**Product:** single-lever mixer tap for a wash basin, mounted in one hole

**Who and why**
- For homes and small hotels. One hand sets both flow and temperature, and the setting stays when the hand leaves.
- We want to own the valve's design and its spares, so no complete valve unit is bought in. Bought components are fine.

**Volume and cost**
- 50,000 a year
- Works cost up to €25, packed with everything needed to connect it

**Must fit**
- One 35 mm hole, in decks 12 to 40 mm thick, with a flat 60 mm circle underneath
- Two G3/8 stop valves under the basin
- A 4 mm pop-up waste rod, sold apart, which shares the hole

**Size**
- Foot up to 65 mm across; height up to 165 mm with the lever down
- Outlet at least 100 mm from the hole's centre and 90 mm above the deck
- Up to 2 kg complete

**Use**
- Lift for flow, at least 20°; swing for temperature, at least 90° in all, hot on the user's left
- At most 15 N at the lever's tip
- 5 to 8 L/min at 0.3 MPa
- No drip after 70,000 cycles

**Loads and environment**
- Supply 0.1 to 0.6 MPa, water to 65 °C, fit for drinking
- The tap's body holds 2.5 MPa in all its water passages
- 100 N on the lever's tip, down or sideways; 200 N down on the spout's end
- Splashes, limescale and bathroom cleaners; bright finish

**Maker**
- A mid-sized fittings maker with machining, moulding, press, foundry, finishing and assembly shops. Suppliers cover forgings, tube, sheet metal, extrusions, powder metal, rubber, ceramics and fasteners.

## Design

**What the hand and the water ask**

A lever about 90 mm long suits the hand. At 100 N on its tip, the valve takes 100 × 0.09 = 9 N·m, either as a push against the shut stop or as a twist against the hot or cold stop.

The spout's 200 N acts on its end, 136 mm from the axis, and tries to tip the tap over the front of its foot. The column only rests on the 57 mm base ring, so it tips over its own front edge, 24 mm from the axis: 200 × (136 − 24) = 22.4 N·m. The fixings must hold it from inside a 35 mm hole that also passes two supplies and a rod.

**A hollow column with the valve on top**

The valve sits at the head of the column, directly under the lever. Hot and cold could rise through passages in a solid column, but below the valve a solid 48 mm column is 83 mm high and weighs 150 cm³ × 8.5 g = 1.3 kg. That leaves 0.7 kg of the 2 kg for spout, valve, lever, hoses and fixings, which is too little. So the column is a dry shell with 2.8 mm walls, and two flexible hoses climb inside it to a cast floor.

A 35 mm valve needs an M40 nut, which leaves 4 mm of brass a side in a 48 mm column. A 40 mm valve with the same margins needs a column of about 53 mm, and brass is the cost to save.

**Letting the mixed water out**

Mixed water could leave through a third hole in the floor, but then a passage has to turn back up to the spout. Instead the valve's base stands on two hollow feet and a leg. Hot and cold enter through the feet, and the mixture leaves between and around them, through a gap 5.5 mm high, into the spout.

The spout's flat top is its weak wall. It is 3 mm thick and spans 40.8 mm inside. At 2.5 MPa a strip held at both edges sees 2.5 × 40.8² / (2 × 3²) = 231 MPa, too much for cast brass. A 2.8 mm rib down the middle halves the span to 19 mm and brings this to 50 MPa. Past the rib's end, over the outlet, the top is nearer a clamped disc of 20.4 mm radius: 0.75 × 2.5 × 20.4² / 3² = 87 MPa.

**Two discs for flow and temperature**

Rubber seats wiped by a ball would also work, but they wear with each of the 70,000 cycles. Two lapped alumina discs leave no rubber sliding in the water.

The lever turns a 9 mm square stem on a 4 mm pin. Its toe, 9.5 mm below the pin, pushes a carrier that takes the upper disc along. A lift of 25° gives 2 × 9.5 × sin 12.5° = 4.1 mm of stroke. When shut, the disc covers each inlet with at least 1.1 mm to spare. Swinging the lever turns the stem holder, carrier and disc together, 50° each way.

The stem is sintered stainless steel. At 9 N·m its square section sees 9,000 / 121.5 = 74 MPa. When it is pushed hard shut, a pad above the pin and a heel below it bear on the holder 11 mm apart, at about 800 N each.

Wet mouldings, the base and the carrier, are glass-filled PPS, which bears hot water. The holder is glass-filled PBT and the housing glass-filled PA6. Both stay on the dry side of the seals.

The seals double as springs: squeezed by a fifth, they press the discs together. Greased friction is meant to hold the lever where it is left, which is to be tested.

**Getting everything through 35 mm**

A single threaded shank through the hole is simple. But with a 33 mm outside and 2.5 mm walls it leaves 28 mm, and a 19 mm hose nut beside the other 11 mm hose needs at least 30 mm. Two M6 studs behind the hoses leave the room. They pass the hole's edge with 0.3 mm to spare.

A horseshoe plate on a rubber washer slips round the hoses from the side, and a notch between the studs passes the rod. At 2 N·m a stud pulls 2 / (0.2 × 0.006) = 1.7 kN. Tipping asks 22.4 / 0.0335 = 670 N of the pair.

**A lever that clears its own column**

The hub covers a domed shroud with about 1 mm of gap. Its skirt hangs 2 mm above the column and rises towards the back at 16°. At full lift the rear edge still clears the column by 0.7 mm. A straight skirt would strike it.

**Processes at 50,000 a year**

- **Body:** gravity die-cast brass over two sand cores, since no forging makes these hollows. The sealing bore and the pockets for the valve's feet are machined from above, in one clamping.
- **Lever and base ring:** pressure die-cast zinc. The €25 decides this against machined brass, because the hollow hub and square socket come out of the die. They need draft, and the ring has no undercut.
- **Shroud:** moulded in plating-grade ABS for the same reason. Its thread is turned afterwards, which keeps the mould simple.
- **Valve mouldings:** draft, with slides for cross holes and snaps. The base's sections run from about 0.9 mm at the seal grooves to 5 mm in the leg, so sinking and warping must be tried.
- **Stem:** pressed lying on its side, so its outline is one level and the pin's hole runs with the press.
- **Cartridge nut:** turned from brass tube, with seat and threads in one chucking.
- **Plate and flat washers:** cut in dies.

Discs, hoses, aerator, O-rings, pin, studs, fixing nuts and grub screw are bought; no complete valve unit is. All O-rings share a 1.5 mm section.

**Putting it together**

1. Pin the stem in its holder, grease them and put them into the housing. Add carrier, O-ring and upper disc.
2. Load the base with its seals and lower disc, and snap it into the housing.
3. Lower the cartridge into the body, tighten the nut and screw on the shroud. Fit the aerator and test with water.
4. Fit the lever, grub screw and cap, then studs, base ring and hoses.
5. At the basin, feed the hoses through one after the other. Add washer, plate and nuts.

**Check against the brief**

| Target | Verdict |
|---|---|
| 35 mm hole, 60 mm flat | Met: studs within 34.4 mm; plate 52 mm |
| Deck 12 to 40 mm | Met: to 48 mm; the rod clears from 10 mm |
| G3/8 valves, 4 mm rod | Threads and rod met: G3/8 hose nuts; 4.5 mm guide hole. Reach not shown: the hoses as drawn end 113 mm below the deck's top, so the buyer must be asked where the valves sit |
| Foot, height | Met: 57 mm; 150 mm |
| Outlet reach, height | Met: 116 mm; 100 mm |
| 2 kg | To be tested; estimate 1.5 kg |
| Lift, swing | Met: 25°; 100°, with hot on the user's left |
| 15 N at the tip | To be tested; about 6 N estimated with grease |
| 5 to 8 L/min | To be tested; aerator rated 6 L/min |
| 70,000 cycles, supply range, 65 °C | To be tested |
| 2.5 MPa | To be tested; spout top worked at 87 MPa |
| 100 N on the lever | To be tested; stem worked at 74 MPa, plastic holder and swing stops still to be worked out |
| 200 N on the spout | Clamping met: 670 N needed, a fifth of the 3.3 kN at which the plate may yield; casting to be tested |
| Drinking water | Not met: CC754S contains lead, so before release the body must change to low-lead CC757S, its casting and machining be tried anew, and the tap be tested for drinking water |
| Finish against cleaners | To be tested |
| €25 | Not costed, which must be done before release, packing included; served by zinc, ABS, the hollow column and shared O-rings |

Weak spots still open:

- Without grease the lever may need more than 15 N. The grease must be shown to last, or the seals must press less.
- The nut has no metal stop and clamps plastic, so its torque must be controlled. That torque, and the grip left after creep, are to be worked out.
- The horseshoe plate may yield locally at about 2 N·m on the nuts, so the fitter needs a lower limit, or the plate must be thicker than 4.76 mm.
- The rod's hole stays open if no rod is fitted. It needs a plug, which isn't in the model yet.
- The hoses have no flats at the tap's end and are tightened there by hand. Flats must be added unless tests show that the joint stays tight.

design.py (build123d, millimetres) builds the pieces and their assembly, and ends with product, the parts list, where each made piece names the folder of its shop programs. Its other words: bodies: what moves as one, the first standing still; joins: how the copies of a body hold; joints: a tree, each at 0 in the pose drawn; holds_by: the pair that keeps a setting, or hand, or load; stops: copies that meet at the end of a range; loops: pins that close a linkage; order: each copy with the way it comes from, and how far; show: about six seconds of the product at work; stands: false if it is held, hung or bolted down; mounted: what a wall, door or bench holds; along: threaded on before the wire is fixed; yearly: how many are made in a year; spec: the ratings, loads, sizes and flows of such a product.

FILE: design.py
"""Single-lever basin mixer with a 35 mm ceramic-disc cartridge. Heights are from the basin's deck; the spout points along +x."""
from functools import cache
from math import cos, radians, sin, sqrt, tan

from build123d import *


HEIGHT, COLUMN_R, SPOUT_TOP = 150, 24, 118
DRAFT = 0.6
LEAN = tan(radians(DRAFT))
UP = (Align.CENTER, Align.CENTER, Align.MIN)
DOWN = (Align.CENTER, Align.CENTER, Align.MAX)

# Base ring
RING_D, RING_H = 57, 4
RING_BORE, RING_LIP_D, RING_LIP_H = 37, 42.8, 2  # lip that centres the column and carries an O-ring
BASE_SEAL_D, BASE_SEAL_BORE, BASE_SEAL_T, BASE_SEAL_SINK, BASE_SEAL_STRETCH = 51, 45, 2, 1.5, 0.6

# Body
SPOUT = dict(r=COLUMN_R, foot=RING_H, top=SPOUT_TOP, band=2, edge_r=1, blend=11, root=95, reach=112, nose=101.5)
WALL, COLUMN_WALL, DRY_WALL, CORE_PRINT = 3, 3.6, 2.8, 15
RIB_T, RIB_FROM, RIB_TO = 2.8, 30, 109  # ties the spout's flat top to its keel against the pressure
HOLLOW = dict(r=COLUMN_R - COLUMN_WALL, foot=-CORE_PRINT, top=SPOUT_TOP - WALL, band=1.2, edge_r=1, blend=14, root=SPOUT["root"] + WALL, reach=SPOUT["reach"] - 1.5, nose=SPOUT["nose"] + WALL)
FLOOR_TOP, FLOOR_UNDER, FLOOR_FACE_D, STOCK = 89, 83, 34.5, 1  # floor under the cartridge
FLOOR_Z, FOOT_POCKET_D, LEG_POCKET_D = 87, 13.5, 6  # pockets in it for the cartridge's feet and leg
BORE_D, BORE_LIP_Z, LEAD_IN_Z, RUN_OUT_Z = 35.1, 95, 102, 105  # seat for a 35 mm cartridge
NUT_THREAD, NUT_PITCH, NUT_MINOR, THREAD_Z = 40, 1.5, 38.4, 107.5  # M40 x 1.5
FOOT_BORE, FOOT_BORE_H = 43, 4.5
MOUTH_LEAD, MOUTH_ANGLE = 1.1, 30  # lead-in for the O-rings at the foot and the hose ports
MOUTH_FLARE = MOUTH_LEAD * tan(radians(MOUTH_ANGLE))
SHELF_X, SHELF_TOP = -3.5, 18  # shelf across the back of the foot, which takes the studs and guides the pop-up rod
ROD_HOLE_D, ROD_HOLE_Z, ROD_ANGLE = 4.5, 29, 22  # for the 4 mm rod of a pop-up waste, which is sold apart; it slants down into the tap hole
ROD_PLACE = Pos(-COLUMN_R, 0, ROD_HOLE_Z) * Rot(Y=-ROD_ANGLE)
OUTLET_X, AERATOR_Z, AERATOR_D = 116, 100, 18
MOUTH_D, MOUTH_Z, AERATOR_THREADED = 19, 103, (3, 7)
AERATOR_THREAD, AERATOR_MINOR, AERATOR_THREAD_Z, AERATOR_SEAT_Z = 18.5, 17.5, 108.5, 110  # aerator, M18.5 x 1
THROAT_D, LEDGE_T, AERATOR_WASHER_D, AERATOR_WASHER_T, AERATOR_WASHER_FITTED = 11, 2, 17.2, 1.5, 1.25

# Supply and fixing, for a 35 mm tap hole
PORT_D, PORTS = 6, [(4.5, -7.5), (4.5, 7.5)]  # hot, cold
HOSE_THREAD, HOSE_MINOR, HOSE_SEAL_D = 10, 9, 10.5  # M10 x 1 hose spigot
HOSE_Z, HOSE_BOSS_W, HOSE_FACE_D = 65, 16, FOOT_POCKET_D
HOSE_SEAL_H, HOSE_SPIGOT_H, HOSE_THREAD_H, HOSE_DRILL_H, HOSE_RINGS = 7, 17, 18.5, 20, (2.2, 4.8)
HOSE_D, HOSE_DROP, HOSE_BEND_R, HOSE_SPLAY = 11, 138, 30, 20
SLEEVE_D, SLEEVE_L, UNION_FLATS, UNION_L, UNION_THREAD = 12.6, 16, 19, 12, 16.662  # G3/8 swivel nut, which passes the tap hole beside the other hose
UNION_PITCH, UNION_DEPTH = 1.337, 8
HOSE_END = Pos(0, HOSE_BEND_R, -HOSE_DROP) * Rot(X=HOSE_SPLAY) * Pos(0, -HOSE_BEND_R, 0)
UNION_MOUTH = HOSE_END * Pos(Z=-SLEEVE_L - UNION_L)
STUD_D, STUD_L, STUD_PLAIN, STUD_DRILL_D, STUDS = 6, 80, 8, 5, [(-9.5, -10.5), (-9.5, 10.5)]  # M6, for decks to 48 thick
STUD_IN = SHELF_TOP - RING_H - FOOT_BORE_H
DECK_T, FIXING_NUT_H = 20, 18
SHOE_D, SHOE_GAP, SHOE_ROOT, SHOE_ROOT_R, SHOE_TIP_R, SHOE_HOLE, SHOE_T, SHOE_WASHER_T = 52, 29, -1.4, 6, 2.5, 6.4, 4.76, 2  # horseshoe
SHOE_NOTCH_W, SHOE_NOTCH_X = 5, -11  # way for the pop-up rod

# Cartridge, raised-base kind
LIFT, SWING = 25, 50  # degrees up, and to each side
# Discs, carrier, guide, toe, pin and the holder's flange and neck are assembled with silicone tap grease.
PLAY, SNUG, CLOSE = 0.25, 0.1, 0.05  # between faces that only pass; in guides; at the pivot and the toe
CRUSH, CRUSH_R, CRUSH_PITCH, FIXED_RIBS, MOVING_RIBS = 0.03, 1, 7, (-108, -36, 36, 108), (-20, 20, 160, 200)  # ribs that grip the discs in their nests
CARTRIDGE_D, CARTRIDGE_BORE, NECK_D, NECK_TOP = 34.9, 31.55, 25.2, 126  # housing
FOOT_D, FOOT_H, FOOT_PORT_D, FOOT_SPIGOT_D, PLATE_T, PLATE_LIP, RIM_D, RIM_H = 13.2, 7.5, 5.5, 7.3, 4.5, 1.2, CARTRIDGE_BORE - SNUG, 4  # base
LEG_X, LEG_D = -12.5, 5  # the base's third support
CORD, GLAND_H, GLAND_W = 1.5, 1.2, 2  # O-ring section and its grooves
FOOT_RING, CARRIER_RING, CARTRIDGE_RING, HOSE_RING, COLUMN_RING = 7, 18, 32, 7.5, 40  # O-ring bores
BARB_W, BARB_OUT, BARB_Z, BARB_H = 6, 0.5, 2, 1.6  # snap between base and housing
SLIT_X, SLIT_W, SLIT_H, KEY_W = 6.5, 3, 12, 2.7  # slits beside the housing's snap tabs, and the base's keys in them
MIX_D, MIX_X, MIX_LIP_D = 7, -3, 8.8  # outlet port, and the lip that backs the seal round it
LOOP_W, LOOP_T, LOOP_SINK, LOOP_FITTED = 1.5, 3, 2, 2.4  # port seal
LOOPS = [*((port, 7, 10.3) for port in PORTS), ((MIX_X, 0), 9.2, 13.3)]  # centre, bore and recess of each of its loops
DISC_T, FIXED_D, FIXED_FLAT, INLET_R, INLET_W, INLET_FROM, INLET_TO = 4, 28.5, -12.5, 8.5, 2.6, 15, 58  # fixed disc
MOVING_D, STEP_D, STEP_FLATS, STEP_H, WINDOW_L, WINDOW_W = 26, 23.5, 21.6, 2, 16, 11  # moving disc
CARRIER_T, BLOCK_L, BLOCK_W, BLOCK_H, BLOCK_R, TOE_SLOT_H = 3.5, 13, 13.5, 2.2, 1.5, 3.8  # carrier
FLANGE_D, FLANGE_T, HOLDER_D, HOLDER_FLATS, LUG_R, LUG_ANGLE, ROOF_T, HOLDER_TOP, RAMP_L = 25, 3.2, 21, 18, 15.2, 30, 2, 130, 7.5  # stem holder
PIVOT_Z, PIN_D, PIN_L, PIN_SEAT, STEM_W, STEM_H, TOE_ARM, TOE_D = 121, 4, 18, 3.98, 9, 25, 9.5, 4  # stem
STOP_PAD, STOP_PAD_Z, HEEL_Z, SCREW_SEAT = 0.5, (5, 8.5), (-6, -3), 0.6  # on the stem, from its pin: pad and heel, which stop it when shut; groove for the grub screw
SLOT_FRONT, SLOT_BACK = STEM_W / 2 + STOP_PAD, -STEM_W / 2 / cos(radians(LIFT))
NECK_BORE, PIN_HOLE, GLAND_D, OVERRUN = HOLDER_D + SNUG, PIN_D + CLOSE, BORE_D - 2 * GLAND_H, 0.6  # overrun: at the ends of the carrier's guide
SEAT_Z = FLOOR_Z + FOOT_H + PLATE_T
FIXED_Z = SEAT_Z - LOOP_SINK + LOOP_FITTED
CARRIER_Z = FIXED_Z + 2 * DISC_T
HOLDER_Z = CARRIER_Z + CARRIER_T
SHOULDER_Z = HOLDER_Z + FLANGE_T + ROOF_T
TOE_X, TOE_Z = -TOE_ARM * sin(radians(LIFT / 2)), -TOE_ARM * cos(radians(LIFT / 2))
STROKE = -2 * TOE_X

# Cartridge nut, heights from its seat
NUT_BORE, NUT_SLEEVE_BORE, NUT_SLEEVE_H, NUT_THREAD_H = 26, 35.5, 6, 1.5
NUT_NECK_D, NUT_COLLAR_Z, NUT_FLATS, NUT_FLATS_Z, NUT_H = 36.6, 3.5, 30, 6.6, 10.8
SHROUD_THREAD, SHROUD_PITCH = 38, 1  # M38 x 1 on the nut's collar
NUT_OUTLINE = [(NUT_THREAD - 2, -NUT_SLEEVE_H), (NUT_THREAD, 1 - NUT_SLEEVE_H), (NUT_THREAD, NUT_THREAD_H), (NUT_NECK_D, NUT_THREAD_H), (NUT_NECK_D, NUT_COLLAR_Z),
               (SHROUD_THREAD, NUT_COLLAR_Z), (SHROUD_THREAD, NUT_FLATS_Z - 0.7), (NUT_NECK_D, NUT_FLATS_Z)]  # (diameter, height)

# Shroud
SHROUD_R, SHROUD_CENTRE = 21.3, 1
SHROUD_H, SHROUD_WALL, SHROUD_THREAD_H = 13, 2, 5

# Lever
HUB_R = 24.5
LEVER = dict(r=HUB_R, foot=SPOUT_TOP + 2, top=HEIGHT, band=2.8, edge_r=0.8, blend=3, root=145, reach=67.5, nose=146, full=2, draft=DRAFT)
SKIRT_X, SKIRT_ANGLE, SKIRT_BLEND, SKIRT_EDGE_R = 10, 16, 30, 0.6
HUB_BORE, HUB_ROOF, BOSS_W, BOSS_Z, SOCKET_W = 44.6, 2.5, 14, 131, 9.35
SCREW_Z, SCREW_D, SCREW_L, SCREW_LUG_W = 136, 5, 8, 7.5  # M5
CAP_D, CAP_LAND, CAP_RISE = 7, 0.3, 0.7
CAP_HOLE, CAP_GRIP, CAP_L, CAP_BARB, CAP_SLOT, CAP_SLOT_Z = 5.5, 5, 6.5, 0.35, 3, -0.75
CAP_LEG_W, CAP_NICK_W, CAP_NICK_H = 3, 2, 1.3  # the nick, underneath, takes a blade to prise it out
CAP_X = HUB_R - LEAN * (HEIGHT - LEVER["band"] - SCREW_Z)
CAP_PLACE = Pos(CAP_X, 0, SCREW_Z) * Rot(Y=90) * Rot(Z=90)


def profile(*points):
    """A half section through (radius, height) points, to revolve about Z."""
    return Face(Wire.make_polygon([(r, 0, z) for r, z in points]))


def sector(r0, r1, middle, angle):
    """Part of a ring, as a flat face."""
    return Face.revolve(Edge.make_line((r0, 0), (r1, 0)), angle, Axis.Z).rotate(Axis.Z, middle - angle / 2)


def flowing_form(r, foot, top, band, edge_r, blend, root, reach, nose, full=1 / 3, draft=0):
    """A round post that bends over into a flat-topped arm with a round end. The arm's keel rises from root to nose;
    full is 1/3 for an elliptic belly and more for a flatter one."""
    edge, slope, lean, pull = top - band, (nose - root) / (reach - r), tan(radians(draft)), 0.45 * blend

    def rib(x, z, keel_x, keel_z, half=r, full=1 / 3, weight=1):
        """A half oval from one side, round the keel, to the other."""
        bulge = 1 + 1 / (3 * full)
        x1, z1 = x + (keel_x - x) * bulge, z + (keel_z - z) * bulge
        return [(x, -half, z), (x1, -half, z1), (x1, half, z1), (x, half, z)], [weight * w for w in (1, full, full, 1)]

    foot_r, neck_r = r - lean * (edge - foot), r - lean * (edge - root + blend)
    neck, shoulder = rib(0, edge, neck_r, root - blend), rib(0, edge, r + blend, root + slope * blend, full=full)
    end, tip = rib(reach, edge, reach, nose, full=full), rib(reach + r, edge, reach + r, edge, 0, full)
    back = [rib(0, foot, -foot_r, foot, foot_r), rib(0, edge, -r, edge)]
    front = [rib(0, foot, foot_r, foot, foot_r), neck]
    elbow = [neck, rib(0, edge, neck_r, root - pull), rib(0, edge, r + pull, root + slope * pull, full=full), shoulder]
    bow = [end, rib(reach + r, edge, reach + r, nose + slope * r, full=full, weight=sqrt(0.5)), tip]
    skin = [Face.make_bezier_surface(*zip(*ribs)) for ribs in (back, front, elbow, [shoulder, end], bow)]
    with BuildPart() as deck:
        with BuildSketch(Plane.XY.offset(edge)), Locations((reach / 2, 0)):
            SlotCenterToCenter(reach, 2 * r)
        extrude(amount=band)
        fillet(deck.edges().group_by(Axis.Z)[-1], edge_r)
    sole = Face(Wire.make_circle(foot_r, Plane.XY.offset(foot)))
    return Solid(Shell([*deck.faces().sort_by(Axis.Z)[1:], *skin, sole])).fix()


@cache
def make_cores():
    """The body's two rooms, with their prints: the dry column, and the cartridge pocket with the waterway."""
    pocket_r, sleeve_r, dry_r, far = BORE_D / 2 - STOCK, NUT_THREAD / 2 + 2.5, COLUMN_R - DRY_WALL, COLUMN_R + 4
    with BuildPart() as cores:
        add(flowing_form(**HOLLOW))
        revolve(profile((0, SHELF_TOP - 8), (dry_r - 1, SHELF_TOP - 8), (dry_r, SHELF_TOP - 3), (dry_r, FLOOR_UNDER), (0, FLOOR_UNDER)))  # the dry column's wall is thinner
        with Locations((SHELF_X, 0, SHELF_TOP)):
            Box(far, 2 * far, SHELF_TOP + CORE_PRINT, align=(Align.MAX, Align.CENTER, Align.MAX), mode=Mode.SUBTRACT)
        revolve(profile((0, FLOOR_UNDER), (far - 10, FLOOR_UNDER), (far, FLOOR_UNDER - 10), (far, FLOOR_TOP + STOCK), (0, FLOOR_TOP + STOCK)), mode=Mode.SUBTRACT)  # floor
        with BuildSketch(Plane.XY.offset(HOSE_Z - STOCK)), Locations((PORTS[0][0], 0)):  # boss for the hoses
            SlotCenterToCenter(2 * PORTS[1][1], HOSE_BOSS_W, rotation=90)
        extrude(amount=FLOOR_TOP - HOSE_Z, mode=Mode.SUBTRACT)
        with BuildSketch(Plane.XY.offset(FLOOR_TOP)), Locations(((RIB_FROM + RIB_TO) / 2, 0)):
            SlotOverall(RIB_TO - RIB_FROM, RIB_T)
        extrude(amount=SPOUT_TOP - FLOOR_TOP, mode=Mode.SUBTRACT)
        revolve(profile((0, BORE_LIP_Z), (sleeve_r - 3.5, BORE_LIP_Z), (sleeve_r, BORE_LIP_Z + 5), (sleeve_r, SPOUT_TOP), (0, SPOUT_TOP)), mode=Mode.SUBTRACT)  # sleeve
        with Locations((OUTLET_X, 0, AERATOR_SEAT_Z + LEDGE_T)):
            boss = Cylinder(AERATOR_THREAD / 2 + 2.5, 20, align=DOWN, mode=Mode.PRIVATE)
        add(boss.fillet(3.5, boss.edges().group_by(Axis.Z)[-1]), mode=Mode.SUBTRACT)
        with Locations((OUTLET_X, 0, AERATOR_SEAT_Z + LEDGE_T + 1)):
            Cylinder(THROAT_D / 2, 12, align=DOWN)
        with Locations((OUTLET_X, 0, AERATOR_SEAT_Z - STOCK)):
            Cylinder(AERATOR_MINOR / 2 - STOCK, 8 + CORE_PRINT, align=DOWN)
        with Locations((0, 0, BORE_LIP_Z - 1)):
            Cylinder(pocket_r, SPOUT_TOP - BORE_LIP_Z + 3 * CORE_PRINT, align=UP)  # a long print, which keeps the floor's feeder hot
    return cores.part


def make_body():
    with BuildPart() as body:
        add(flowing_form(**SPOUT))
        add(make_cores(), mode=Mode.SUBTRACT)
        revolve(profile((0, BORE_LIP_Z - 1), (BORE_D / 2, BORE_LIP_Z - 1), (BORE_D / 2, LEAD_IN_Z), (NUT_MINOR / 2, RUN_OUT_Z), (NUT_MINOR / 2, THREAD_Z),
                        (NUT_THREAD / 2, THREAD_Z), (NUT_THREAD / 2, SPOUT_TOP), (0, SPOUT_TOP)), mode=Mode.SUBTRACT)
        with Locations((0, 0, FLOOR_TOP)):
            Cylinder(FLOOR_FACE_D / 2, 2 * STOCK, align=UP, mode=Mode.SUBTRACT)
        for d, places in (FOOT_POCKET_D, PORTS), (LEG_POCKET_D, [(LEG_X, 0)]):
            with Locations((0, 0, FLOOR_Z)), Locations(*places):
                Cylinder(d / 2, FLOOR_TOP - FLOOR_Z, align=UP, mode=Mode.SUBTRACT)
        with Locations((0, 0, HOSE_Z)), Locations(*PORTS):
            for d, depth in (HOSE_SEAL_D, HOSE_SEAL_H), (HOSE_THREAD, HOSE_THREAD_H), (HOSE_MINOR, HOSE_DRILL_H), (PORT_D, FLOOR_Z - HOSE_Z):
                Cylinder(d / 2, depth, align=UP, mode=Mode.SUBTRACT)
            Cone(HOSE_SEAL_D / 2 + MOUTH_FLARE, HOSE_SEAL_D / 2, MOUTH_LEAD, align=UP, mode=Mode.SUBTRACT)
            Cylinder(HOSE_FACE_D / 2, STOCK, align=DOWN, mode=Mode.SUBTRACT)
        with Locations((0, 0, RING_H)):
            Cylinder(FOOT_BORE / 2, FOOT_BORE_H, align=UP, mode=Mode.SUBTRACT)
            Cone(FOOT_BORE / 2 + MOUTH_FLARE, FOOT_BORE / 2, MOUTH_LEAD, align=UP, mode=Mode.SUBTRACT)
            with Locations(*STUDS):
                Cylinder(STUD_D / 2, SHELF_TOP - RING_H, align=UP, mode=Mode.SUBTRACT)
        for d, top in (MOUTH_D, MOUTH_Z), (AERATOR_THREAD, AERATOR_THREAD_Z), (AERATOR_MINOR, AERATOR_SEAT_Z):
            with Locations((OUTLET_X, 0, top)):
                Cylinder(d / 2, 12, align=DOWN, mode=Mode.SUBTRACT)
        with Locations(ROD_PLACE):
            Cylinder(ROD_HOLE_D / 2, 2 * ROD_HOLE_Z, mode=Mode.SUBTRACT)
    return body.part


@cache
def make_lever_casting():
    floor, roof, pad_z = LEVER["foot"], HEIGHT - HUB_ROOF, SCREW_Z - CAP_D / 2 - 0.5
    with BuildPart() as lever:
        add(flowing_form(**LEVER))
        with BuildSketch(Plane.XY.offset(floor)):
            Circle(HUB_BORE / 2)
        room = extrude(amount=roof - floor, taper=1, mode=Mode.PRIVATE)
        add(room.fillet(1.5, room.edges().group_by(Axis.Z)[-1]), mode=Mode.SUBTRACT)
        with BuildSketch(Plane.XZ) as skirt:  # the skirt rises at the back, so that the lever can lift
            Polygon((-30, floor - 5), (30, floor - 5), (30, floor), (SKIRT_X, floor), (-30, floor + (30 + SKIRT_X) * tan(radians(SKIRT_ANGLE))), align=None)
            fillet(skirt.vertices().sort_by_distance((SKIRT_X, floor))[0], SKIRT_BLEND)
        extrude(amount=30, both=True, mode=Mode.SUBTRACT)
        fillet(lever.edges(Select.LAST).filter_by(lambda edge: Vector((edge @ 0.5).X, (edge @ 0.5).Y).length > HUB_R - 1), SKIRT_EDGE_R)
        with BuildSketch(Plane.XY.offset(BOSS_Z)):  # stem boss, screw lug and the pad behind the cap
            RectangleRounded(BOSS_W, BOSS_W, 2)
            with Locations(((STEM_W / 2 + SCREW_L) / 2, 0)):
                RectangleRounded(STEM_W / 2 + SCREW_L, SCREW_LUG_W, 1.5)
        extrude(amount=roof - BOSS_Z + 0.5, taper=-1)
        with BuildSketch(Plane.XY.offset(pad_z)), Locations((CAP_X - CAP_GRIP + 0.2, 0)):
            RectangleRounded(3.4, CAP_D + 2, 0.8, align=(Align.MIN, Align.CENTER))
        extrude(amount=roof - pad_z + 0.5, taper=-1)
        with BuildSketch(Plane.XY.offset(BOSS_Z)):
            Rectangle(SOCKET_W, SOCKET_W)
        extrude(amount=PIVOT_Z + STEM_H - BOSS_Z, taper=0.52, mode=Mode.SUBTRACT)
    return lever.part


def make_lever():
    with BuildPart() as lever:
        add(make_lever_casting())
        key_hole = profile((0, -CAP_X), (SCREW_D / 2, -CAP_X), (SCREW_D / 2, -CAP_L), (CAP_HOLE / 2, -CAP_L), (CAP_HOLE / 2, (CAP_HOLE - CAP_D) / 2), (CAP_D / 2 + 0.5, 0.5), (0, 0.5))
        revolve(CAP_PLACE * key_hole, Axis((0, 0, SCREW_Z), (1, 0, 0)), mode=Mode.SUBTRACT)
    return lever.part


def make_screw_cap():
    r, shank = CAP_D / 2, (CAP_HOLE - SNUG) / 2
    with BuildPart() as cap:
        with BuildSketch(Plane.XZ):
            with BuildLine():
                Polyline((0, CAP_RISE), (0, -CAP_L), (shank - 0.2, -CAP_L), (CAP_HOLE / 2 + CAP_BARB, -CAP_GRIP - CAP_BARB), (shank, -CAP_GRIP), (shank, shank - r), (r, 0), (r, CAP_LAND))
                TangentArc((0, CAP_RISE), (r, CAP_LAND), tangent=(1, 0))
            make_face()
        revolve()
        with BuildSketch(Plane.XY.offset(CAP_SLOT_Z)):  # leaves two narrow snap legs, whose ramps let go when the cap is prised out
            Circle(r)
            with GridLocations(CAP_SLOT + r, 0, 2, 1):
                Rectangle(r, CAP_LEG_W, mode=Mode.SUBTRACT)
        extrude(amount=-CAP_L, mode=Mode.SUBTRACT)
        with Locations((0, -r)):
            Box(CAP_NICK_W, 2 * CAP_NICK_H, CAP_L, mode=Mode.SUBTRACT)
    return cap.part


def make_shroud(threaded=True):
    """A dome that is screwed on the cartridge nut by hand, down to the body."""
    inner_r, bore_r, top = SHROUD_R - SHROUD_WALL, (SHROUD_THREAD - SHROUD_PITCH) / 2, SHROUD_H - SHROUD_CENTRE
    inner_foot = (bore_r, SHROUD_CENTRE + sqrt(inner_r ** 2 - bore_r ** 2))
    inner_top, outer_top = (sqrt(inner_r ** 2 - top ** 2), SHROUD_H), (sqrt(SHROUD_R ** 2 - top ** 2), SHROUD_H)
    with BuildPart() as shroud:
        with BuildSketch(Plane.XZ):
            with BuildLine():
                Polyline((SHROUD_R, SHROUD_CENTRE), (SHROUD_R, 0), (bore_r + LEAN * inner_foot[1], 0), inner_foot)
                RadiusArc(inner_foot, inner_top, -inner_r)
                Line(inner_top, outer_top)
                RadiusArc(outer_top, (SHROUD_R, SHROUD_CENTRE), SHROUD_R)
            make_face()
        revolve()
        if threaded:
            Cylinder(SHROUD_THREAD / 2, SHROUD_THREAD_H, align=UP, mode=Mode.SUBTRACT)
    return shroud.part

def make_base_ring():
    r, bore, lip, gland = RING_D / 2, RING_BORE / 2, RING_LIP_D / 2, FOOT_BORE / 2 - GLAND_H
    recess_in, recess_out = (BASE_SEAL_BORE + BASE_SEAL_STRETCH) / 2, r - 1.2  # the seal is stretched over the recess's inner wall, and stays there
    step, top = RING_H + RING_LIP_H, RING_H + FOOT_BORE_H - PLAY
    with BuildPart() as ring:
        revolve(profile((bore + 0.25, 0), (recess_in - 0.05, 0), (recess_in, BASE_SEAL_SINK), (recess_out - 0.1, BASE_SEAL_SINK), (recess_out, 0), (r, 0), (r - 0.1, RING_H),
                        (lip, RING_H), (lip - 0.1, step), (gland + 0.02, step), (gland - 0.02, top), (bore, top)))
        fillet(ring.edges().filter_by(GeomType.CIRCLE).filter_by_position(Axis.Z, RING_H, RING_H).sort_by(SortBy.RADIUS)[-1], 0.6)
    return ring.part


def make_cartridge_nut():
    sleeve = NUT_SLEEVE_BORE / 2
    with BuildPart() as nut:
        revolve(profile((NUT_BORE / 2, 0), (sleeve, 0), (sleeve, -NUT_SLEEVE_H), *[(d / 2, z) for d, z in NUT_OUTLINE], (NUT_BORE / 2, NUT_FLATS_Z)))
        with BuildSketch(Plane.XY.offset(NUT_FLATS_Z)):
            RegularPolygon(NUT_FLATS / 2, 6, major_radius=False)
            Circle(NUT_BORE / 2, mode=Mode.SUBTRACT)
        extrude(amount=NUT_H - NUT_FLATS_Z)
    return nut.part


def housing_openings():
    """Seen along y: the window for a barb of the base, and the slits that make a snap tab of the wall round it."""
    with BuildSketch(Plane.XZ) as openings:
        with Locations((0, BARB_Z + BARB_H / 2)):
            Rectangle(BARB_W + 2 * PLAY, BARB_H + 2 * PLAY)
        with Locations((-SLIT_X, SLIT_H / 2), (SLIT_X, SLIT_H / 2)):
            Rectangle(SLIT_W, SLIT_H)
    return openings.sketch


def make_housing():
    h, top = SHOULDER_Z - SEAT_Z, NECK_TOP - SEAT_Z
    roof, r, bore = h - ROOF_T, CARTRIDGE_D / 2, CARTRIDGE_BORE / 2
    with BuildPart() as housing:
        revolve(profile((bore, 0), (r, 0), (r - LEAN * h, h), (NECK_D / 2, h), (NECK_D / 2 - LEAN * (top - h), top),
                        (NECK_BORE / 2 - LEAN * (top - roof), top), (NECK_BORE / 2, roof), (bore - LEAN * roof, roof)))
        with BuildSketch(Plane.XY.offset(roof)):  # stops for full hot and full cold
            add([sector(FLANGE_D / 2 + 0.3, bore + 0.5, side, 180 - LUG_ANGLE - 2 * SWING) for side in (90, -90)])
        extrude(amount=0.4 - FLANGE_T, dir=(0, 0, 1))
        extrude(housing_openings(), CARTRIDGE_D, both=True, mode=Mode.SUBTRACT)
    return housing.part


def crush_ribs(d, angles, flat, sides):
    """The centres of the ribs round a disc: at angles on its rim, and a pair on the flat at each of its sides."""
    out = CRUSH_R - CRUSH
    return [Rot(Z=angle) * Pos(X=d / 2 + out) for angle in angles] + [Rot(Z=side) * Pos(flat + out, y) for side in sides for y in (-CRUSH_PITCH / 2, CRUSH_PITCH / 2)]


def disc_outline(play=0):
    """The fixed disc, with the flat that keys it."""
    with BuildSketch() as outline:
        Circle((FIXED_D + play) / 2)
        split(bisect_by=Plane.YZ.offset(FIXED_FLAT - play / 2))
    return outline.sketch


def make_cartridge_base():
    seat, gland, r, rim = FOOT_H + PLATE_T, FOOT_H + PLATE_LIP, CARTRIDGE_D / 2, RIM_D / 2
    with BuildPart() as base:
        revolve(profile((0, FOOT_H), (r, FOOT_H), (r, gland), (GLAND_D / 2, gland), (GLAND_D / 2, gland + GLAND_W), (r, gland + GLAND_W),
                        (r, seat), (rim, seat), (rim - LEAN * RIM_H, seat + RIM_H), (0, seat + RIM_H)))  # the housing's whole wall stands on the flange over the O-ring
        barb = profile((rim - 0.5, seat + BARB_Z), (rim + BARB_OUT, seat + BARB_Z), (rim + BARB_OUT, seat + BARB_Z + 0.3), (rim - 0.1, seat + BARB_Z + BARB_H), (rim - 0.5, seat + BARB_Z + BARB_H))
        add(revolve(barb, mode=Mode.PRIVATE) & Box(BARB_W, 2 * r, 4 * seat, mode=Mode.PRIVATE))
        with BuildSketch(Plane.XY.offset(seat)):  # keys that take the housing's torque
            with Locations((-SLIT_X, 0), (SLIT_X, 0)):
                Rectangle(KEY_W, CARTRIDGE_D)
            Circle(r - 0.1, mode=Mode.INTERSECT)
        extrude(amount=RIM_H, taper=DRAFT)
        extrude(disc_outline(PLAY).moved(Pos(Z=seat)), RIM_H, taper=-DRAFT, mode=Mode.SUBTRACT)
        with BuildSketch(Plane.XY.offset(seat)):
            with Locations(*crush_ribs(FIXED_D, FIXED_RIBS, -FIXED_FLAT, [180])):
                Circle(CRUSH_R)
            Circle(rim - 0.5, mode=Mode.INTERSECT)
        extrude(amount=RIM_H - 1)
        with BuildSketch(Plane.XY.offset(seat)):
            for centre, _, recess in LOOPS:
                with Locations(centre):
                    Circle(recess / 2)
            with Locations((MIX_X, 0)):
                Circle(MIX_LIP_D / 2, mode=Mode.SUBTRACT)
        extrude(amount=-LOOP_SINK, mode=Mode.SUBTRACT)
        with Locations(*PORTS):
            Cone(FOOT_D / 2, FOOT_D / 2 + LEAN * FOOT_H, FOOT_H, align=UP)
        chamfer(base.edges().group_by(Axis.Z)[0], 0.3)  # finds the pocket
        with Locations(*PORTS):  # each foot's O-ring is stretched over the inner wall of its groove, and stays there
            add(washer(FOOT_SPIGOT_D + 2 * GLAND_W, FOOT_SPIGOT_D, GLAND_H), mode=Mode.SUBTRACT)
            Cone(FOOT_PORT_D / 2, FOOT_PORT_D / 2 + LEAN * seat, seat, align=UP, mode=Mode.SUBTRACT)
        with Locations((MIX_X, 0, FOOT_H)):
            Cone(MIX_D / 2, MIX_D / 2 + LEAN * PLATE_T, PLATE_T, align=UP, mode=Mode.SUBTRACT)
        with Locations((LEG_X, 0)):
            Cone(LEG_D / 2, LEG_D / 2 + LEAN * FOOT_H, FOOT_H, align=UP)
    return base.part


def make_port_seal():
    with BuildPart() as seal:
        with BuildSketch():
            for grow, mode in (LOOP_W, Mode.ADD), (0, Mode.SUBTRACT):
                for centre, bore, _ in LOOPS:
                    with Locations(centre):
                        Circle(bore / 2 + grow, mode=mode)
        extrude(amount=LOOP_T)
    return seal.part


def make_fixed_disc():
    with BuildPart() as disc:
        extrude(disc_outline(), DISC_T)
        with Locations((MIX_X, 0)):
            Hole(MIX_D / 2)
        with Locations(*PORTS):
            Cylinder(PORT_D / 2, DISC_T - 1.5, align=UP, mode=Mode.SUBTRACT)
        with BuildSketch(Plane.XY.offset(DISC_T)):  # curved inlets in the lapped face
            for start in INLET_FROM, -INLET_TO:
                SlotArc(Edge.make_circle(INLET_R, start_angle=start, end_angle=start + INLET_TO - INLET_FROM), INLET_W)
        extrude(amount=1.5 - DISC_T, dir=(0, 0, 1), mode=Mode.SUBTRACT)
    return disc.part


def step_outline(play=0):
    """The moving disc's step, with the two flats that key it."""
    with BuildSketch() as outline:
        Circle((STEP_D + play) / 2)
        Rectangle(MOVING_D, STEP_FLATS + play, mode=Mode.INTERSECT)
    return outline.sketch


def make_moving_disc():
    with BuildPart() as disc:
        extrude(step_outline(), -STEP_H)
        with Locations((0, 0, -STEP_H)):
            Cylinder(MOVING_D / 2, DISC_T - STEP_H, align=DOWN)
        with BuildSketch():
            SlotOverall(WINDOW_L, WINDOW_W)
        extrude(amount=-DISC_T, mode=Mode.SUBTRACT)
    return disc.part


def make_carrier():
    top, groove = CARRIER_T + BLOCK_H, (CARRIER_RING + CORD) / 2
    with BuildPart() as carrier:
        revolve(profile((0, PLAY - STEP_H), (MOVING_D / 2, PLAY - STEP_H), (MOVING_D / 2 - 0.06, CARRIER_T), (0, CARRIER_T)))
        with BuildSketch():  # nest for the disc
            add(step_outline(PLAY))
            with Locations(*crush_ribs(STEP_D, MOVING_RIBS, STEP_FLATS / 2, [-90, 90])):
                Circle(CRUSH_R, mode=Mode.SUBTRACT)
        extrude(amount=-STEP_H, mode=Mode.SUBTRACT)
        revolve(profile((groove - GLAND_W / 2, 0), (groove + GLAND_W / 2, 0), (groove + GLAND_W / 2, GLAND_H), (groove - GLAND_W / 2, GLAND_H)), mode=Mode.SUBTRACT)
        with BuildSketch(Plane.XY.offset(CARRIER_T)):  # guide block
            RectangleRounded(BLOCK_L, BLOCK_W, BLOCK_R)
        extrude(amount=BLOCK_H)
        with BuildSketch(Plane.XZ.offset(-(STEM_W + PLAY) / 2)), Locations((0, top)):  # socket for the stem's toe
            half = (TOE_D + CLOSE) / 2
            Polygon((-half, -TOE_SLOT_H), (half, -TOE_SLOT_H), (half, -0.8), (half + 0.7, 0), (-half - 0.7, 0), (-half, -0.8), align=None)
        extrude(amount=STEM_W + PLAY, mode=Mode.SUBTRACT)
    return carrier.part


def make_stem_holder():
    pivot, low, top, width = PIVOT_Z - HOLDER_Z, NECK_TOP - HOLDER_Z, HOLDER_TOP - HOLDER_Z, STEM_W + SNUG
    front, back = SLOT_FRONT, SLOT_BACK
    with BuildPart() as holder:
        with BuildSketch():
            Circle(FLANGE_D / 2)
            add([sector(FLANGE_D / 2 - 1, LUG_R, side, LUG_ANGLE) for side in (0, 180)])
        extrude(amount=FLANGE_T, dir=(0, 0, 1))
        with BuildSketch(Plane.XY.offset(FLANGE_T)):
            Circle(HOLDER_D / 2)
            Rectangle(HOLDER_D, HOLDER_FLATS, mode=Mode.INTERSECT)
        extrude(amount=top - FLANGE_T, taper=DRAFT)
        with BuildSketch(Plane.XZ) as ramp:  # the back is low, so that the lever can lift; the cheeks rise to tie in the front, the stop against a hand that leans on the lever
            Polygon((-HOLDER_D, low), (-RAMP_L, low), (RAMP_L, 2 * top - low), (-HOLDER_D, 2 * top - low), align=None)
            fillet(ramp.vertices().sort_by_distance((-RAMP_L, low))[0], 3)
        extrude(amount=HOLDER_D, both=True, mode=Mode.SUBTRACT)
        with BuildSketch():  # guide for the carrier's block, longer than its stroke so that the toe never takes the stops' load
            RectangleRounded(BLOCK_L + STROKE + 2 * OVERRUN, BLOCK_W + SNUG, BLOCK_R)
        extrude(amount=BLOCK_H + SNUG, mode=Mode.SUBTRACT)
        for z, rear in (0, back - LEAN * pivot), (top, back - (top - pivot) * tan(radians(LIFT))):  # slot: it stops the stem above and below the pin when shut, and on its slanted back when open
            grow = LEAN * abs(z - pivot)
            with BuildSketch(Plane.XY.offset(pivot)), Locations(((front + back) / 2, 0)):
                Rectangle(front - back, width)
            with BuildSketch(Plane.XY.offset(z)), Locations(((front + grow + rear) / 2, 0)):
                Rectangle(front + grow - rear, width + 2 * grow)
            loft(mode=Mode.SUBTRACT)
        with Locations((0, 0, pivot)):
            Cylinder(PIN_HOLE / 2, HOLDER_D, rotation=(90, 0, 0), mode=Mode.SUBTRACT)
    return holder.part


def make_stem():
    half = STEM_W / 2
    pad, heel = [(SLOT_FRONT + LEAN * z, z) for z in STOP_PAD_Z], [(SLOT_BACK + CLOSE + LEAN * z, z) for z in HEEL_Z]  # flat on the slot's drafted ends; the heel lands under a hard push
    with BuildPart() as stem:
        with BuildSketch(Plane.XZ) as outline:
            Polygon((half, 0), (half, STOP_PAD_Z[0] - 1), *pad, (half, STOP_PAD_Z[1] + 1), (half, STEM_H), (-half, STEM_H), (-half, HEEL_Z[1] + 1), *reversed(heel),
                    (TOE_X - 1.7, HEEL_Z[0] - 0.7), (TOE_X - 1.4, TOE_Z + 1), (TOE_X + 1.6, TOE_Z + 1), align=None)
            chamfer(outline.vertices().group_by(Axis.Y)[-1], 0.6)
            with Locations((TOE_X, TOE_Z)):
                Circle(TOE_D / 2)
            with Locations((half - SCREW_SEAT / 2, SCREW_Z - PIVOT_Z)):
                Trapezoid(SCREW_D + SNUG, SCREW_SEAT, 45, rotation=90, mode=Mode.SUBTRACT)
        extrude(amount=half, both=True)
        Cylinder(PIN_SEAT / 2, STEM_W, rotation=(90, 0, 0), mode=Mode.SUBTRACT)
    return stem.part


def horseshoe(thickness):
    with BuildPart() as shoe:
        with BuildSketch() as outline:
            Circle(SHOE_D / 2)
            with Locations((SHOE_ROOT + SHOE_D / 2, 0)):
                RectangleRounded(SHOE_D, SHOE_GAP, SHOE_ROOT_R, mode=Mode.SUBTRACT)
            with Locations((SHOE_NOTCH_X + SHOE_D / 2, 0)):
                SlotOverall(SHOE_D, SHOE_NOTCH_W, mode=Mode.SUBTRACT)
            fillet(outline.vertices().group_by(Axis.X)[-1] + outline.vertices().sort_by_distance((SHOE_ROOT, 0))[:2], SHOE_TIP_R)
            with Locations(*STUDS):
                Circle(SHOE_HOLE / 2, mode=Mode.SUBTRACT)
        extrude(amount=thickness)
    return shoe.part


def make_horseshoe_plate():
    return horseshoe(SHOE_T)


def make_horseshoe_washer():
    return horseshoe(SHOE_WASHER_T)


def washer(d, bore, thickness):
    with BuildPart() as part:
        Cylinder(d / 2, thickness, align=UP)
        Hole(bore / 2)
    return part.part


def make_base_seal():
    return washer(BASE_SEAL_D, BASE_SEAL_BORE, BASE_SEAL_T)


def make_aerator_washer():
    return washer(AERATOR_WASHER_D, THROAT_D, AERATOR_WASHER_T)


def make_aerator():
    h, r, thread_r = AERATOR_SEAT_Z - AERATOR_WASHER_FITTED - AERATOR_Z, AERATOR_D / 2, AERATOR_THREAD / 2
    inner, (start, end) = r - 1.5, AERATOR_THREADED
    with BuildPart() as aerator:
        revolve(profile((0, 0.5), (inner, 0.5), (inner, 0), (r - 0.3, 0), (r, 0.3), (r, start), (thread_r, start), (thread_r, end), (AERATOR_WASHER_D / 2, end),
                        (AERATOR_WASHER_D / 2, h), (THROAT_D / 2, h), (THROAT_D / 2, h - 2), (inner, h - 3), (inner, 2), (0, 2)))
        with BuildSketch():  # honeycomb
            for radius, count in (0, 1), (4.6, 6):
                with PolarLocations(radius, count, start_angle=30, rotate=False):
                    RegularPolygon(2, 6, major_radius=False)
        extrude(amount=2, mode=Mode.SUBTRACT)
        with PolarLocations(inner, 4):  # notches inside the rim, for its key
            Box(1.6, 2, 1.2, align=UP, mode=Mode.SUBTRACT)
    return aerator.part


def make_hose():
    with BuildPart() as hose:
        revolve(profile((0, HOSE_SPIGOT_H), (HOSE_THREAD / 2, HOSE_SPIGOT_H), (HOSE_THREAD / 2, HOSE_SEAL_H), (4.3, HOSE_SEAL_H), (4.3, HOSE_SEAL_H - 0.8),
                        (5.15, HOSE_SEAL_H - 0.8), (5.15, 0), (SLEEVE_D / 2, 0), (SLEEVE_D / 2, -SLEEVE_L), (HOSE_D / 2, -SLEEVE_L), (HOSE_D / 2, -HOSE_DROP), (0, -HOSE_DROP)))
        for z in HOSE_RINGS:
            with Locations((0, 0, z - GLAND_W / 2)):
                add(washer(HOSE_D, HOSE_SEAL_D - 2 * GLAND_H, GLAND_W), mode=Mode.SUBTRACT)
        Hole(PORT_D / 2)
        with BuildSketch(Plane.XY.offset(-HOSE_DROP)):
            Circle(HOSE_D / 2)
            Circle(PORT_D / 2, mode=Mode.SUBTRACT)
        revolve(axis=Axis((0, HOSE_BEND_R, -HOSE_DROP), (1, 0, 0)), revolution_arc=HOSE_SPLAY)
        with BuildPart(mode=Mode.PRIVATE) as union:
            Cylinder(SLEEVE_D / 2, SLEEVE_L, align=DOWN)
            with BuildSketch(Plane.XY.offset(-SLEEVE_L)):
                RegularPolygon(UNION_FLATS / 2, 6, major_radius=False)
            extrude(amount=-UNION_L)
            Hole(PORT_D / 2)
            with Locations((0, 0, -SLEEVE_L - UNION_L)):
                Cylinder(UNION_THREAD / 2, UNION_DEPTH, align=UP, mode=Mode.SUBTRACT)
        add(HOSE_END * union.part)
    return hose.part


def make_grub_screw():
    with BuildPart() as screw:
        Cylinder(SCREW_D / 2, SCREW_L, align=DOWN)
        chamfer(screw.edges().sort_by(Axis.Z)[0], 0.6)
        with BuildSketch():
            RegularPolygon(1.25, 6, major_radius=False)
        extrude(amount=-3, mode=Mode.SUBTRACT)
    return screw.part


def make_fixing_nut():
    with BuildPart() as nut:
        with BuildSketch():
            RegularPolygon(5, 6, major_radius=False)
            Circle(STUD_D / 2, mode=Mode.SUBTRACT)
        extrude(amount=FIXING_NUT_H)
    return nut.part


def rod(d, length, end, align):
    with BuildPart() as part:
        Cylinder(d / 2, length, align=align)
        chamfer(part.edges().filter_by(GeomType.CIRCLE), end)
    return part.part


def make_stud():
    with BuildPart() as stud:
        add(rod(STUD_D, STUD_L, 0.6, DOWN))
        with Locations((0, 0, -STUD_L)):  # screwdriver slot
            Box(STUD_D, 1, 2, align=UP, mode=Mode.SUBTRACT)
    return stud.part


def o_ring(bore):
    return Solid.make_torus((bore + CORD) / 2, CORD / 2)


DECK_Z = -(Pos(Z=HOSE_Z) * UNION_MOUTH * Pos(Y=-UNION_FLATS / 2)).position.Z  # height of the deck above the hoses' ends


def at(x=0, y=0, z=0):
    return Pos(x, y, DECK_Z + z)


SHOE_Z = -DECK_T - SHOE_WASHER_T - SHOE_T
HOSE_PLACES = [at(x, y, HOSE_Z) * Rot(Z=0 if y > 0 else 180) for x, y in PORTS]

if __name__ == "__main__":
    hose, stud, fixing_nut, foot_ring, hose_ring = make_hose(), make_stud(), make_fixing_nut(), o_ring(FOOT_RING), o_ring(HOSE_RING)
    assembly = Compound(children=[
        at() * make_body(),  # Body-1
        at() * make_base_ring(),  # Base ring-1
        at(z=RING_H + RING_LIP_H + GLAND_W / 2) * o_ring(COLUMN_RING),  # Column O-ring-1
        at(z=BASE_SEAL_SINK - BASE_SEAL_T) * make_base_seal(),  # Base seal-1
        at(z=FLOOR_Z) * make_cartridge_base(),  # Cartridge base-1
        *[at(x, y, FLOOR_Z + GLAND_H / 2) * foot_ring for x, y in PORTS],  # Foot O-ring
        at(z=FLOOR_Z + FOOT_H + PLATE_LIP + GLAND_W / 2) * o_ring(CARTRIDGE_RING),  # Cartridge O-ring-1
        at(z=FIXED_Z - (LOOP_FITTED + LOOP_T) / 2) * make_port_seal(),  # Port seal-1
        at(z=FIXED_Z) * make_fixed_disc(),  # Fixed disc-1
        at(TOE_X, 0, CARRIER_Z) * make_moving_disc(),  # Moving disc-1
        at(TOE_X, 0, CARRIER_Z + GLAND_H / 2) * o_ring(CARRIER_RING),  # Carrier O-ring-1
        at(TOE_X, 0, CARRIER_Z) * make_carrier(),  # Carrier-1
        at(z=HOLDER_Z) * make_stem_holder(),  # Stem holder-1
        at(z=PIVOT_Z) * make_stem(),  # Stem-1
        at(0, PIN_L / 2, PIVOT_Z) * Rot(X=90) * rod(PIN_D, PIN_L, 0.4, UP),  # Pivot pin-1
        at(z=SEAT_Z) * make_housing(),  # Cartridge housing-1
        at(z=SHOULDER_Z) * make_cartridge_nut(),  # Cartridge nut-1
        at(z=SPOUT_TOP) * make_shroud(),  # Shroud-1
        at() * make_lever(),  # Lever-1
        at(STEM_W / 2 - SCREW_SEAT + SCREW_L, 0, SCREW_Z) * Rot(Y=90) * make_grub_screw(),  # Grub screw-1
        at() * CAP_PLACE * make_screw_cap(),  # Screw cap-1
        at(OUTLET_X, 0, AERATOR_SEAT_Z - (AERATOR_WASHER_FITTED + AERATOR_WASHER_T) / 2) * make_aerator_washer(),  # Aerator washer-1
        at(OUTLET_X, 0, AERATOR_Z) * make_aerator(),  # Aerator-1
        *[place * hose for place in HOSE_PLACES],  # Hose
        *[place * Pos(Z=z) * hose_ring for place in HOSE_PLACES for z in HOSE_RINGS],  # Hose O-ring
        *[at(x, y, SHELF_TOP) * stud for x, y in STUDS],  # Stud
        at(z=SHOE_Z + SHOE_T) * make_horseshoe_washer(),  # Horseshoe washer-1
        at(z=SHOE_Z) * make_horseshoe_plate(),  # Horseshoe plate-1
        *[at(x, y, SHOE_Z - FIXING_NUT_H) * fixing_nut for x, y in STUDS],  # Fixing nut
    ])

def made(folder, material, finish, **more):
    return {"folder": folder, "material": material, "finish": finish, **more}


def thread(male, d, pitch, z0, z1, x=0, y=0):
    return {"male": male, "d": d, "pitch": pitch, "from": [x, y, z0], "to": [x, y, z1]}


def put(name, way, travel):
    return {"put": [name] if isinstance(name, str) else name, "from": way, "travel": travel}


ABOVE, BELOW, FRONT = [0, 0, 1], [0, 0, -1], [1, 0, 0]
DISCS = ["Moving disc-1", "Fixed disc-1"]

product = {
    "name": "Single-lever basin mixer",
    "yearly": 50000,
    "pieces": {  # "chrome" is nickel under chrome, on zinc and ABS over copper
        "Body": made("body", "brass CC754S", "chrome", threads=[
            thread(False, NUT_THREAD, NUT_PITCH, THREAD_Z, SPOUT_TOP), thread(False, AERATOR_THREAD, 1, MOUTH_Z, AERATOR_THREAD_Z, OUTLET_X),
            *[thread(False, HOSE_THREAD, 1, HOSE_Z + HOSE_SEAL_H, HOSE_Z + HOSE_THREAD_H, *port) for port in PORTS],
            *[thread(False, STUD_D, 1, SHELF_TOP - STUD_IN, SHELF_TOP, *stud) for stud in STUDS]]),
        "Lever": made("lever", "zinc", "chrome"),
        "Screw cap": made("screw_cap", "acetal (POM)", "light grey plastic"),
        "Shroud": made("shroud", "ABS", "chrome", threads=[thread(False, SHROUD_THREAD, SHROUD_PITCH, 0, SHROUD_THREAD_H)]),
        "Base ring": made("base_ring", "zinc", "chrome"),
        "Base seal": made("base_seal", "rubber EPDM", "black rubber"),
        "Cartridge nut": made("cartridge_nut", "brass C360", "brass", threads=[
            thread(True, NUT_THREAD, NUT_PITCH, -NUT_SLEEVE_H, NUT_THREAD_H), thread(True, SHROUD_THREAD, SHROUD_PITCH, NUT_COLLAR_Z, NUT_FLATS_Z)]),
        "Cartridge housing": made("cartridge_housing", "PA6-GF30", "blue plastic"),
        "Cartridge base": made("cartridge_base", "PPS-GF40", "#c9b98f plastic"),
        "Port seal": made("port_seal", "rubber EPDM", "black rubber"),
        "Carrier": made("carrier", "PPS-GF40", "#c9b98f plastic"),
        "Stem holder": made("stem_holder", "PBT-GF30", "white plastic"),
        "Stem": made("stem", "sintered stainless steel", "stainless steel"),
        "Aerator washer": made("aerator_washer", "rubber EPDM", "black rubber"),
        "Horseshoe washer": made("horseshoe_washer", "rubber EPDM", "black rubber"),
        "Horseshoe plate": made("horseshoe_plate", "structural steel S355", "zinc steel"),
        "Fixed disc": {"bought": "lapped alumina valve disc, three ports, for a 35 mm cartridge", "material": "ceramic", "finish": "white ceramic", "grams": 8},
        "Moving disc": {"bought": "lapped alumina valve disc, one opening, for a 35 mm cartridge", "material": "ceramic", "finish": "white ceramic", "grams": 5},
        "Aerator": {"bought": "recessed aerator M18.5x1, 6 L/min", "material": "acetal (POM)", "finish": "dark grey plastic", "grams": 2,
                    "threads": [thread(True, AERATOR_THREAD, 1, *AERATOR_THREADED)]},
        "Hose": {"bought": "braided tap connector M10x1 to G3/8, 10 bar", "material": "stainless steel 304", "finish": "stainless steel", "grams": 75,  # EPDM liner and brass ends
                 "threads": [thread(True, HOSE_THREAD, 1, HOSE_SEAL_H, HOSE_SPIGOT_H),
                             {"male": False, "d": UNION_THREAD, "pitch": UNION_PITCH, "from": UNION_MOUTH.position, "to": (UNION_MOUTH * Pos(Z=UNION_DEPTH)).position}]},
        "Foot O-ring": {"bought": f"ORING {FOOT_RING}x{CORD}", "material": "rubber EPDM"},
        "Carrier O-ring": {"bought": f"ORING {CARRIER_RING}x{CORD}", "material": "rubber EPDM"},
        "Cartridge O-ring": {"bought": f"ORING {CARTRIDGE_RING}x{CORD}", "material": "rubber EPDM"},
        "Hose O-ring": {"bought": f"ORING {HOSE_RING}x{CORD}", "material": "rubber EPDM"},
        "Column O-ring": {"bought": f"ORING {COLUMN_RING}x{CORD}", "material": "rubber EPDM"},
        "Pivot pin": {"bought": f"hardened dowel pin ISO 8734 C1, {PIN_D} x {PIN_L}", "material": "stainless steel 420", "finish": "stainless steel", "grams": 1.8},
        "Grub screw": {"bought": f"ISO4026 M{SCREW_D}x{SCREW_L}", "material": "stainless steel 304"},
        "Stud": {"bought": f"slotted tap fixing stud M{STUD_D} x {STUD_L}", "material": "stainless steel 304", "finish": "stainless steel", "grams": 15,  # screwed in tight to the end of its short thread
                 "threads": [thread(True, STUD_D, 1, 0, -STUD_IN), thread(True, STUD_D, 1, -STUD_IN - STUD_PLAIN, -STUD_L)]},
        "Fixing nut": {"bought": "long hexagon nut DIN 6334 M6", "material": "brass C360", "finish": "brass", "grams": 9, "threads": [thread(False, STUD_D, 1, 0, FIXING_NUT_H)]},
    },
    "bodies": {
        "frame": ["Body-1"],
        "holder": ["Stem holder-1"],
        "lever": ["Stem-1", "Pivot pin-1", "Lever-1", "Grub screw-1", "Screw cap-1"],
        "carrier": ["Carrier-1", "Carrier O-ring-1", "Moving disc-1"],
    },
    "joins": [
        ["Screw cap-1", "Lever-1", "snap"],
        ["Cartridge base-1", "Cartridge housing-1", "snap"],
        ["Pivot pin-1", "Stem-1", "press"],
        ["Column O-ring-1", "Body-1", "press"],  # squeezed by a fifth in the foot's bore, it keeps the base ring on until the tap stands on the deck
    ],
    "joints": [
        {"name": "swing", "type": "hinge", "on": "frame", "moves": "holder", "at": at(z=PIVOT_Z).position, "axis": [0, 0, 1], "range": [-SWING, SWING], "holds_by": DISCS},
        # The lift is held by the friction of both the carrier on the holder and the discs on each other, through the toe
        {"name": "lift", "type": "hinge", "on": "holder", "moves": "lever", "at": at(z=PIVOT_Z).position, "axis": [0, -1, 0], "range": [0, LIFT], "holds_by": ["Carrier-1", "Stem holder-1"]},
        {"name": "disc", "type": "slide", "on": "holder", "moves": "carrier", "at": at(TOE_X, 0, HOLDER_Z).position, "axis": [1, 0, 0], "range": [0, STROKE], "holds_by": DISCS},
    ],
    "loops": [{"between": ["carrier", "lever"], "type": "slot", "at": at(TOE_X, 0, PIVOT_Z + TOE_Z).position, "axis": [0, 1, 0], "along": [0, 0, 1]}],
    "stops": [
        *[{"joint": "swing", "at": end, "between": ["Stem holder-1", "Cartridge housing-1"]} for end in (-SWING, SWING)],
        *[{"joint": "lift", "at": end, "between": ["Stem-1", "Stem holder-1"]} for end in (0, LIFT)],
    ],
    "order": [
        {"put": ["Body-1"]},
        {"group": "cartridge", "steps": [
            {"put": ["Stem holder-1"]},
            put("Stem-1", ABOVE, 22),
            put("Pivot pin-1", [0, -1, 0], 20),
            put("Cartridge housing-1", ABOVE, 50),
            put("Carrier-1", BELOW, 20),
            put("Carrier O-ring-1", BELOW, 15),
            put("Moving disc-1", BELOW, 15),
            {"group": "base", "steps": [
                {"put": ["Cartridge base-1"]},
                put("Cartridge O-ring-1", ABOVE, 10),
                put("Port seal-1", ABOVE, 10),
                put("Fixed disc-1", ABOVE, 10),
                put(["Foot O-ring-1", "Foot O-ring-2"], BELOW, 10),
            ]},
            put("@base", BELOW, 15),
        ]},
        put("@cartridge", ABOVE, 40),
        put("Cartridge nut-1", ABOVE, 40),
        put("Shroud-1", ABOVE, 35),
        put("Aerator washer-1", BELOW, 15),
        put("Aerator-1", BELOW, 15),
        put("Lever-1", ABOVE, 30),
        put("Grub screw-1", FRONT, 25),
        put("Screw cap-1", FRONT, 10),
        put(["Stud-1", "Stud-2"], BELOW, 20),
        {"group": "ring", "steps": [{"put": ["Base ring-1"]}, put("Column O-ring-1", ABOVE, 10), put("Base seal-1", BELOW, 10)]},
        put("@ring", BELOW, STUD_L),
        *[step for n in (1, 2) for step in (
            {"group": f"hose {n}", "steps": [{"put": [f"Hose-{n}"]}, put(f"Hose O-ring-{2 * n - 1}", ABOVE, 15), put(f"Hose O-ring-{2 * n}", ABOVE, 15)]},
            put(f"@hose {n}", BELOW, 150))],
        *[{"put": [name], "path": [[0, 0, SHELF_TOP - STUD_L + DECK_T - 0.5], [-50, 0, 0]]} for name in ("Horseshoe washer-1", "Horseshoe plate-1")],
        put(["Fixing nut-1", "Fixing nut-2"], BELOW, 38),
    ],
    "show": [
        {"move": {"lift": LIFT}, "seconds": 1.2},
        {"move": {"swing": -SWING}, "seconds": 1.1},
        {"move": {"swing": SWING}, "seconds": 1.7},
        {"move": {"swing": 0}, "seconds": 1},
        {"move": {"lift": 0}, "seconds": 1},
    ],
    "stands": False,
    "mounted": ["Base ring-1", "Base seal-1", "Horseshoe washer-1"],  # the basin's deck lies between them and tensions the studs; it is left out
    "spec": {
        "flows": [{"of": "water", "bar": 6, "in": at(x, y).position, "out": at(OUTLET_X, 0, AERATOR_Z + 4).position, "open": opened, "shut": shut, "bore": 2.5}
                  for (x, y), end in zip(PORTS, (-SWING, SWING))
                  for opened, shut in (({"lift": LIFT}, {"lift": 0}), ({"lift": LIFT, "swing": end}, {"lift": LIFT, "swing": -end}))],
        "work": [{"drive": "lift", "by": "finger", "out": "disc", "travel": STROKE, "newtons": 60}],
        "loads": [{"in": "Body-1", "bar": 25}, {"joint": "lift", "newtons": 100}, {"joint": "swing", "newton_metres": 9},
                  {"on": "Lever-1", "newtons": 100, "way": BELOW, "at": at(LEVER["reach"] + HUB_R - 2, 0, HEIGHT).position},
                  {"on": "Body-1", "newtons": 200, "way": BELOW, "at": at(OUTLET_X, 0, SPOUT_TOP).position}],
        "mates": [["Hose-1", "G3/8"], ["Hose-2", "G3/8"]],
    },
}
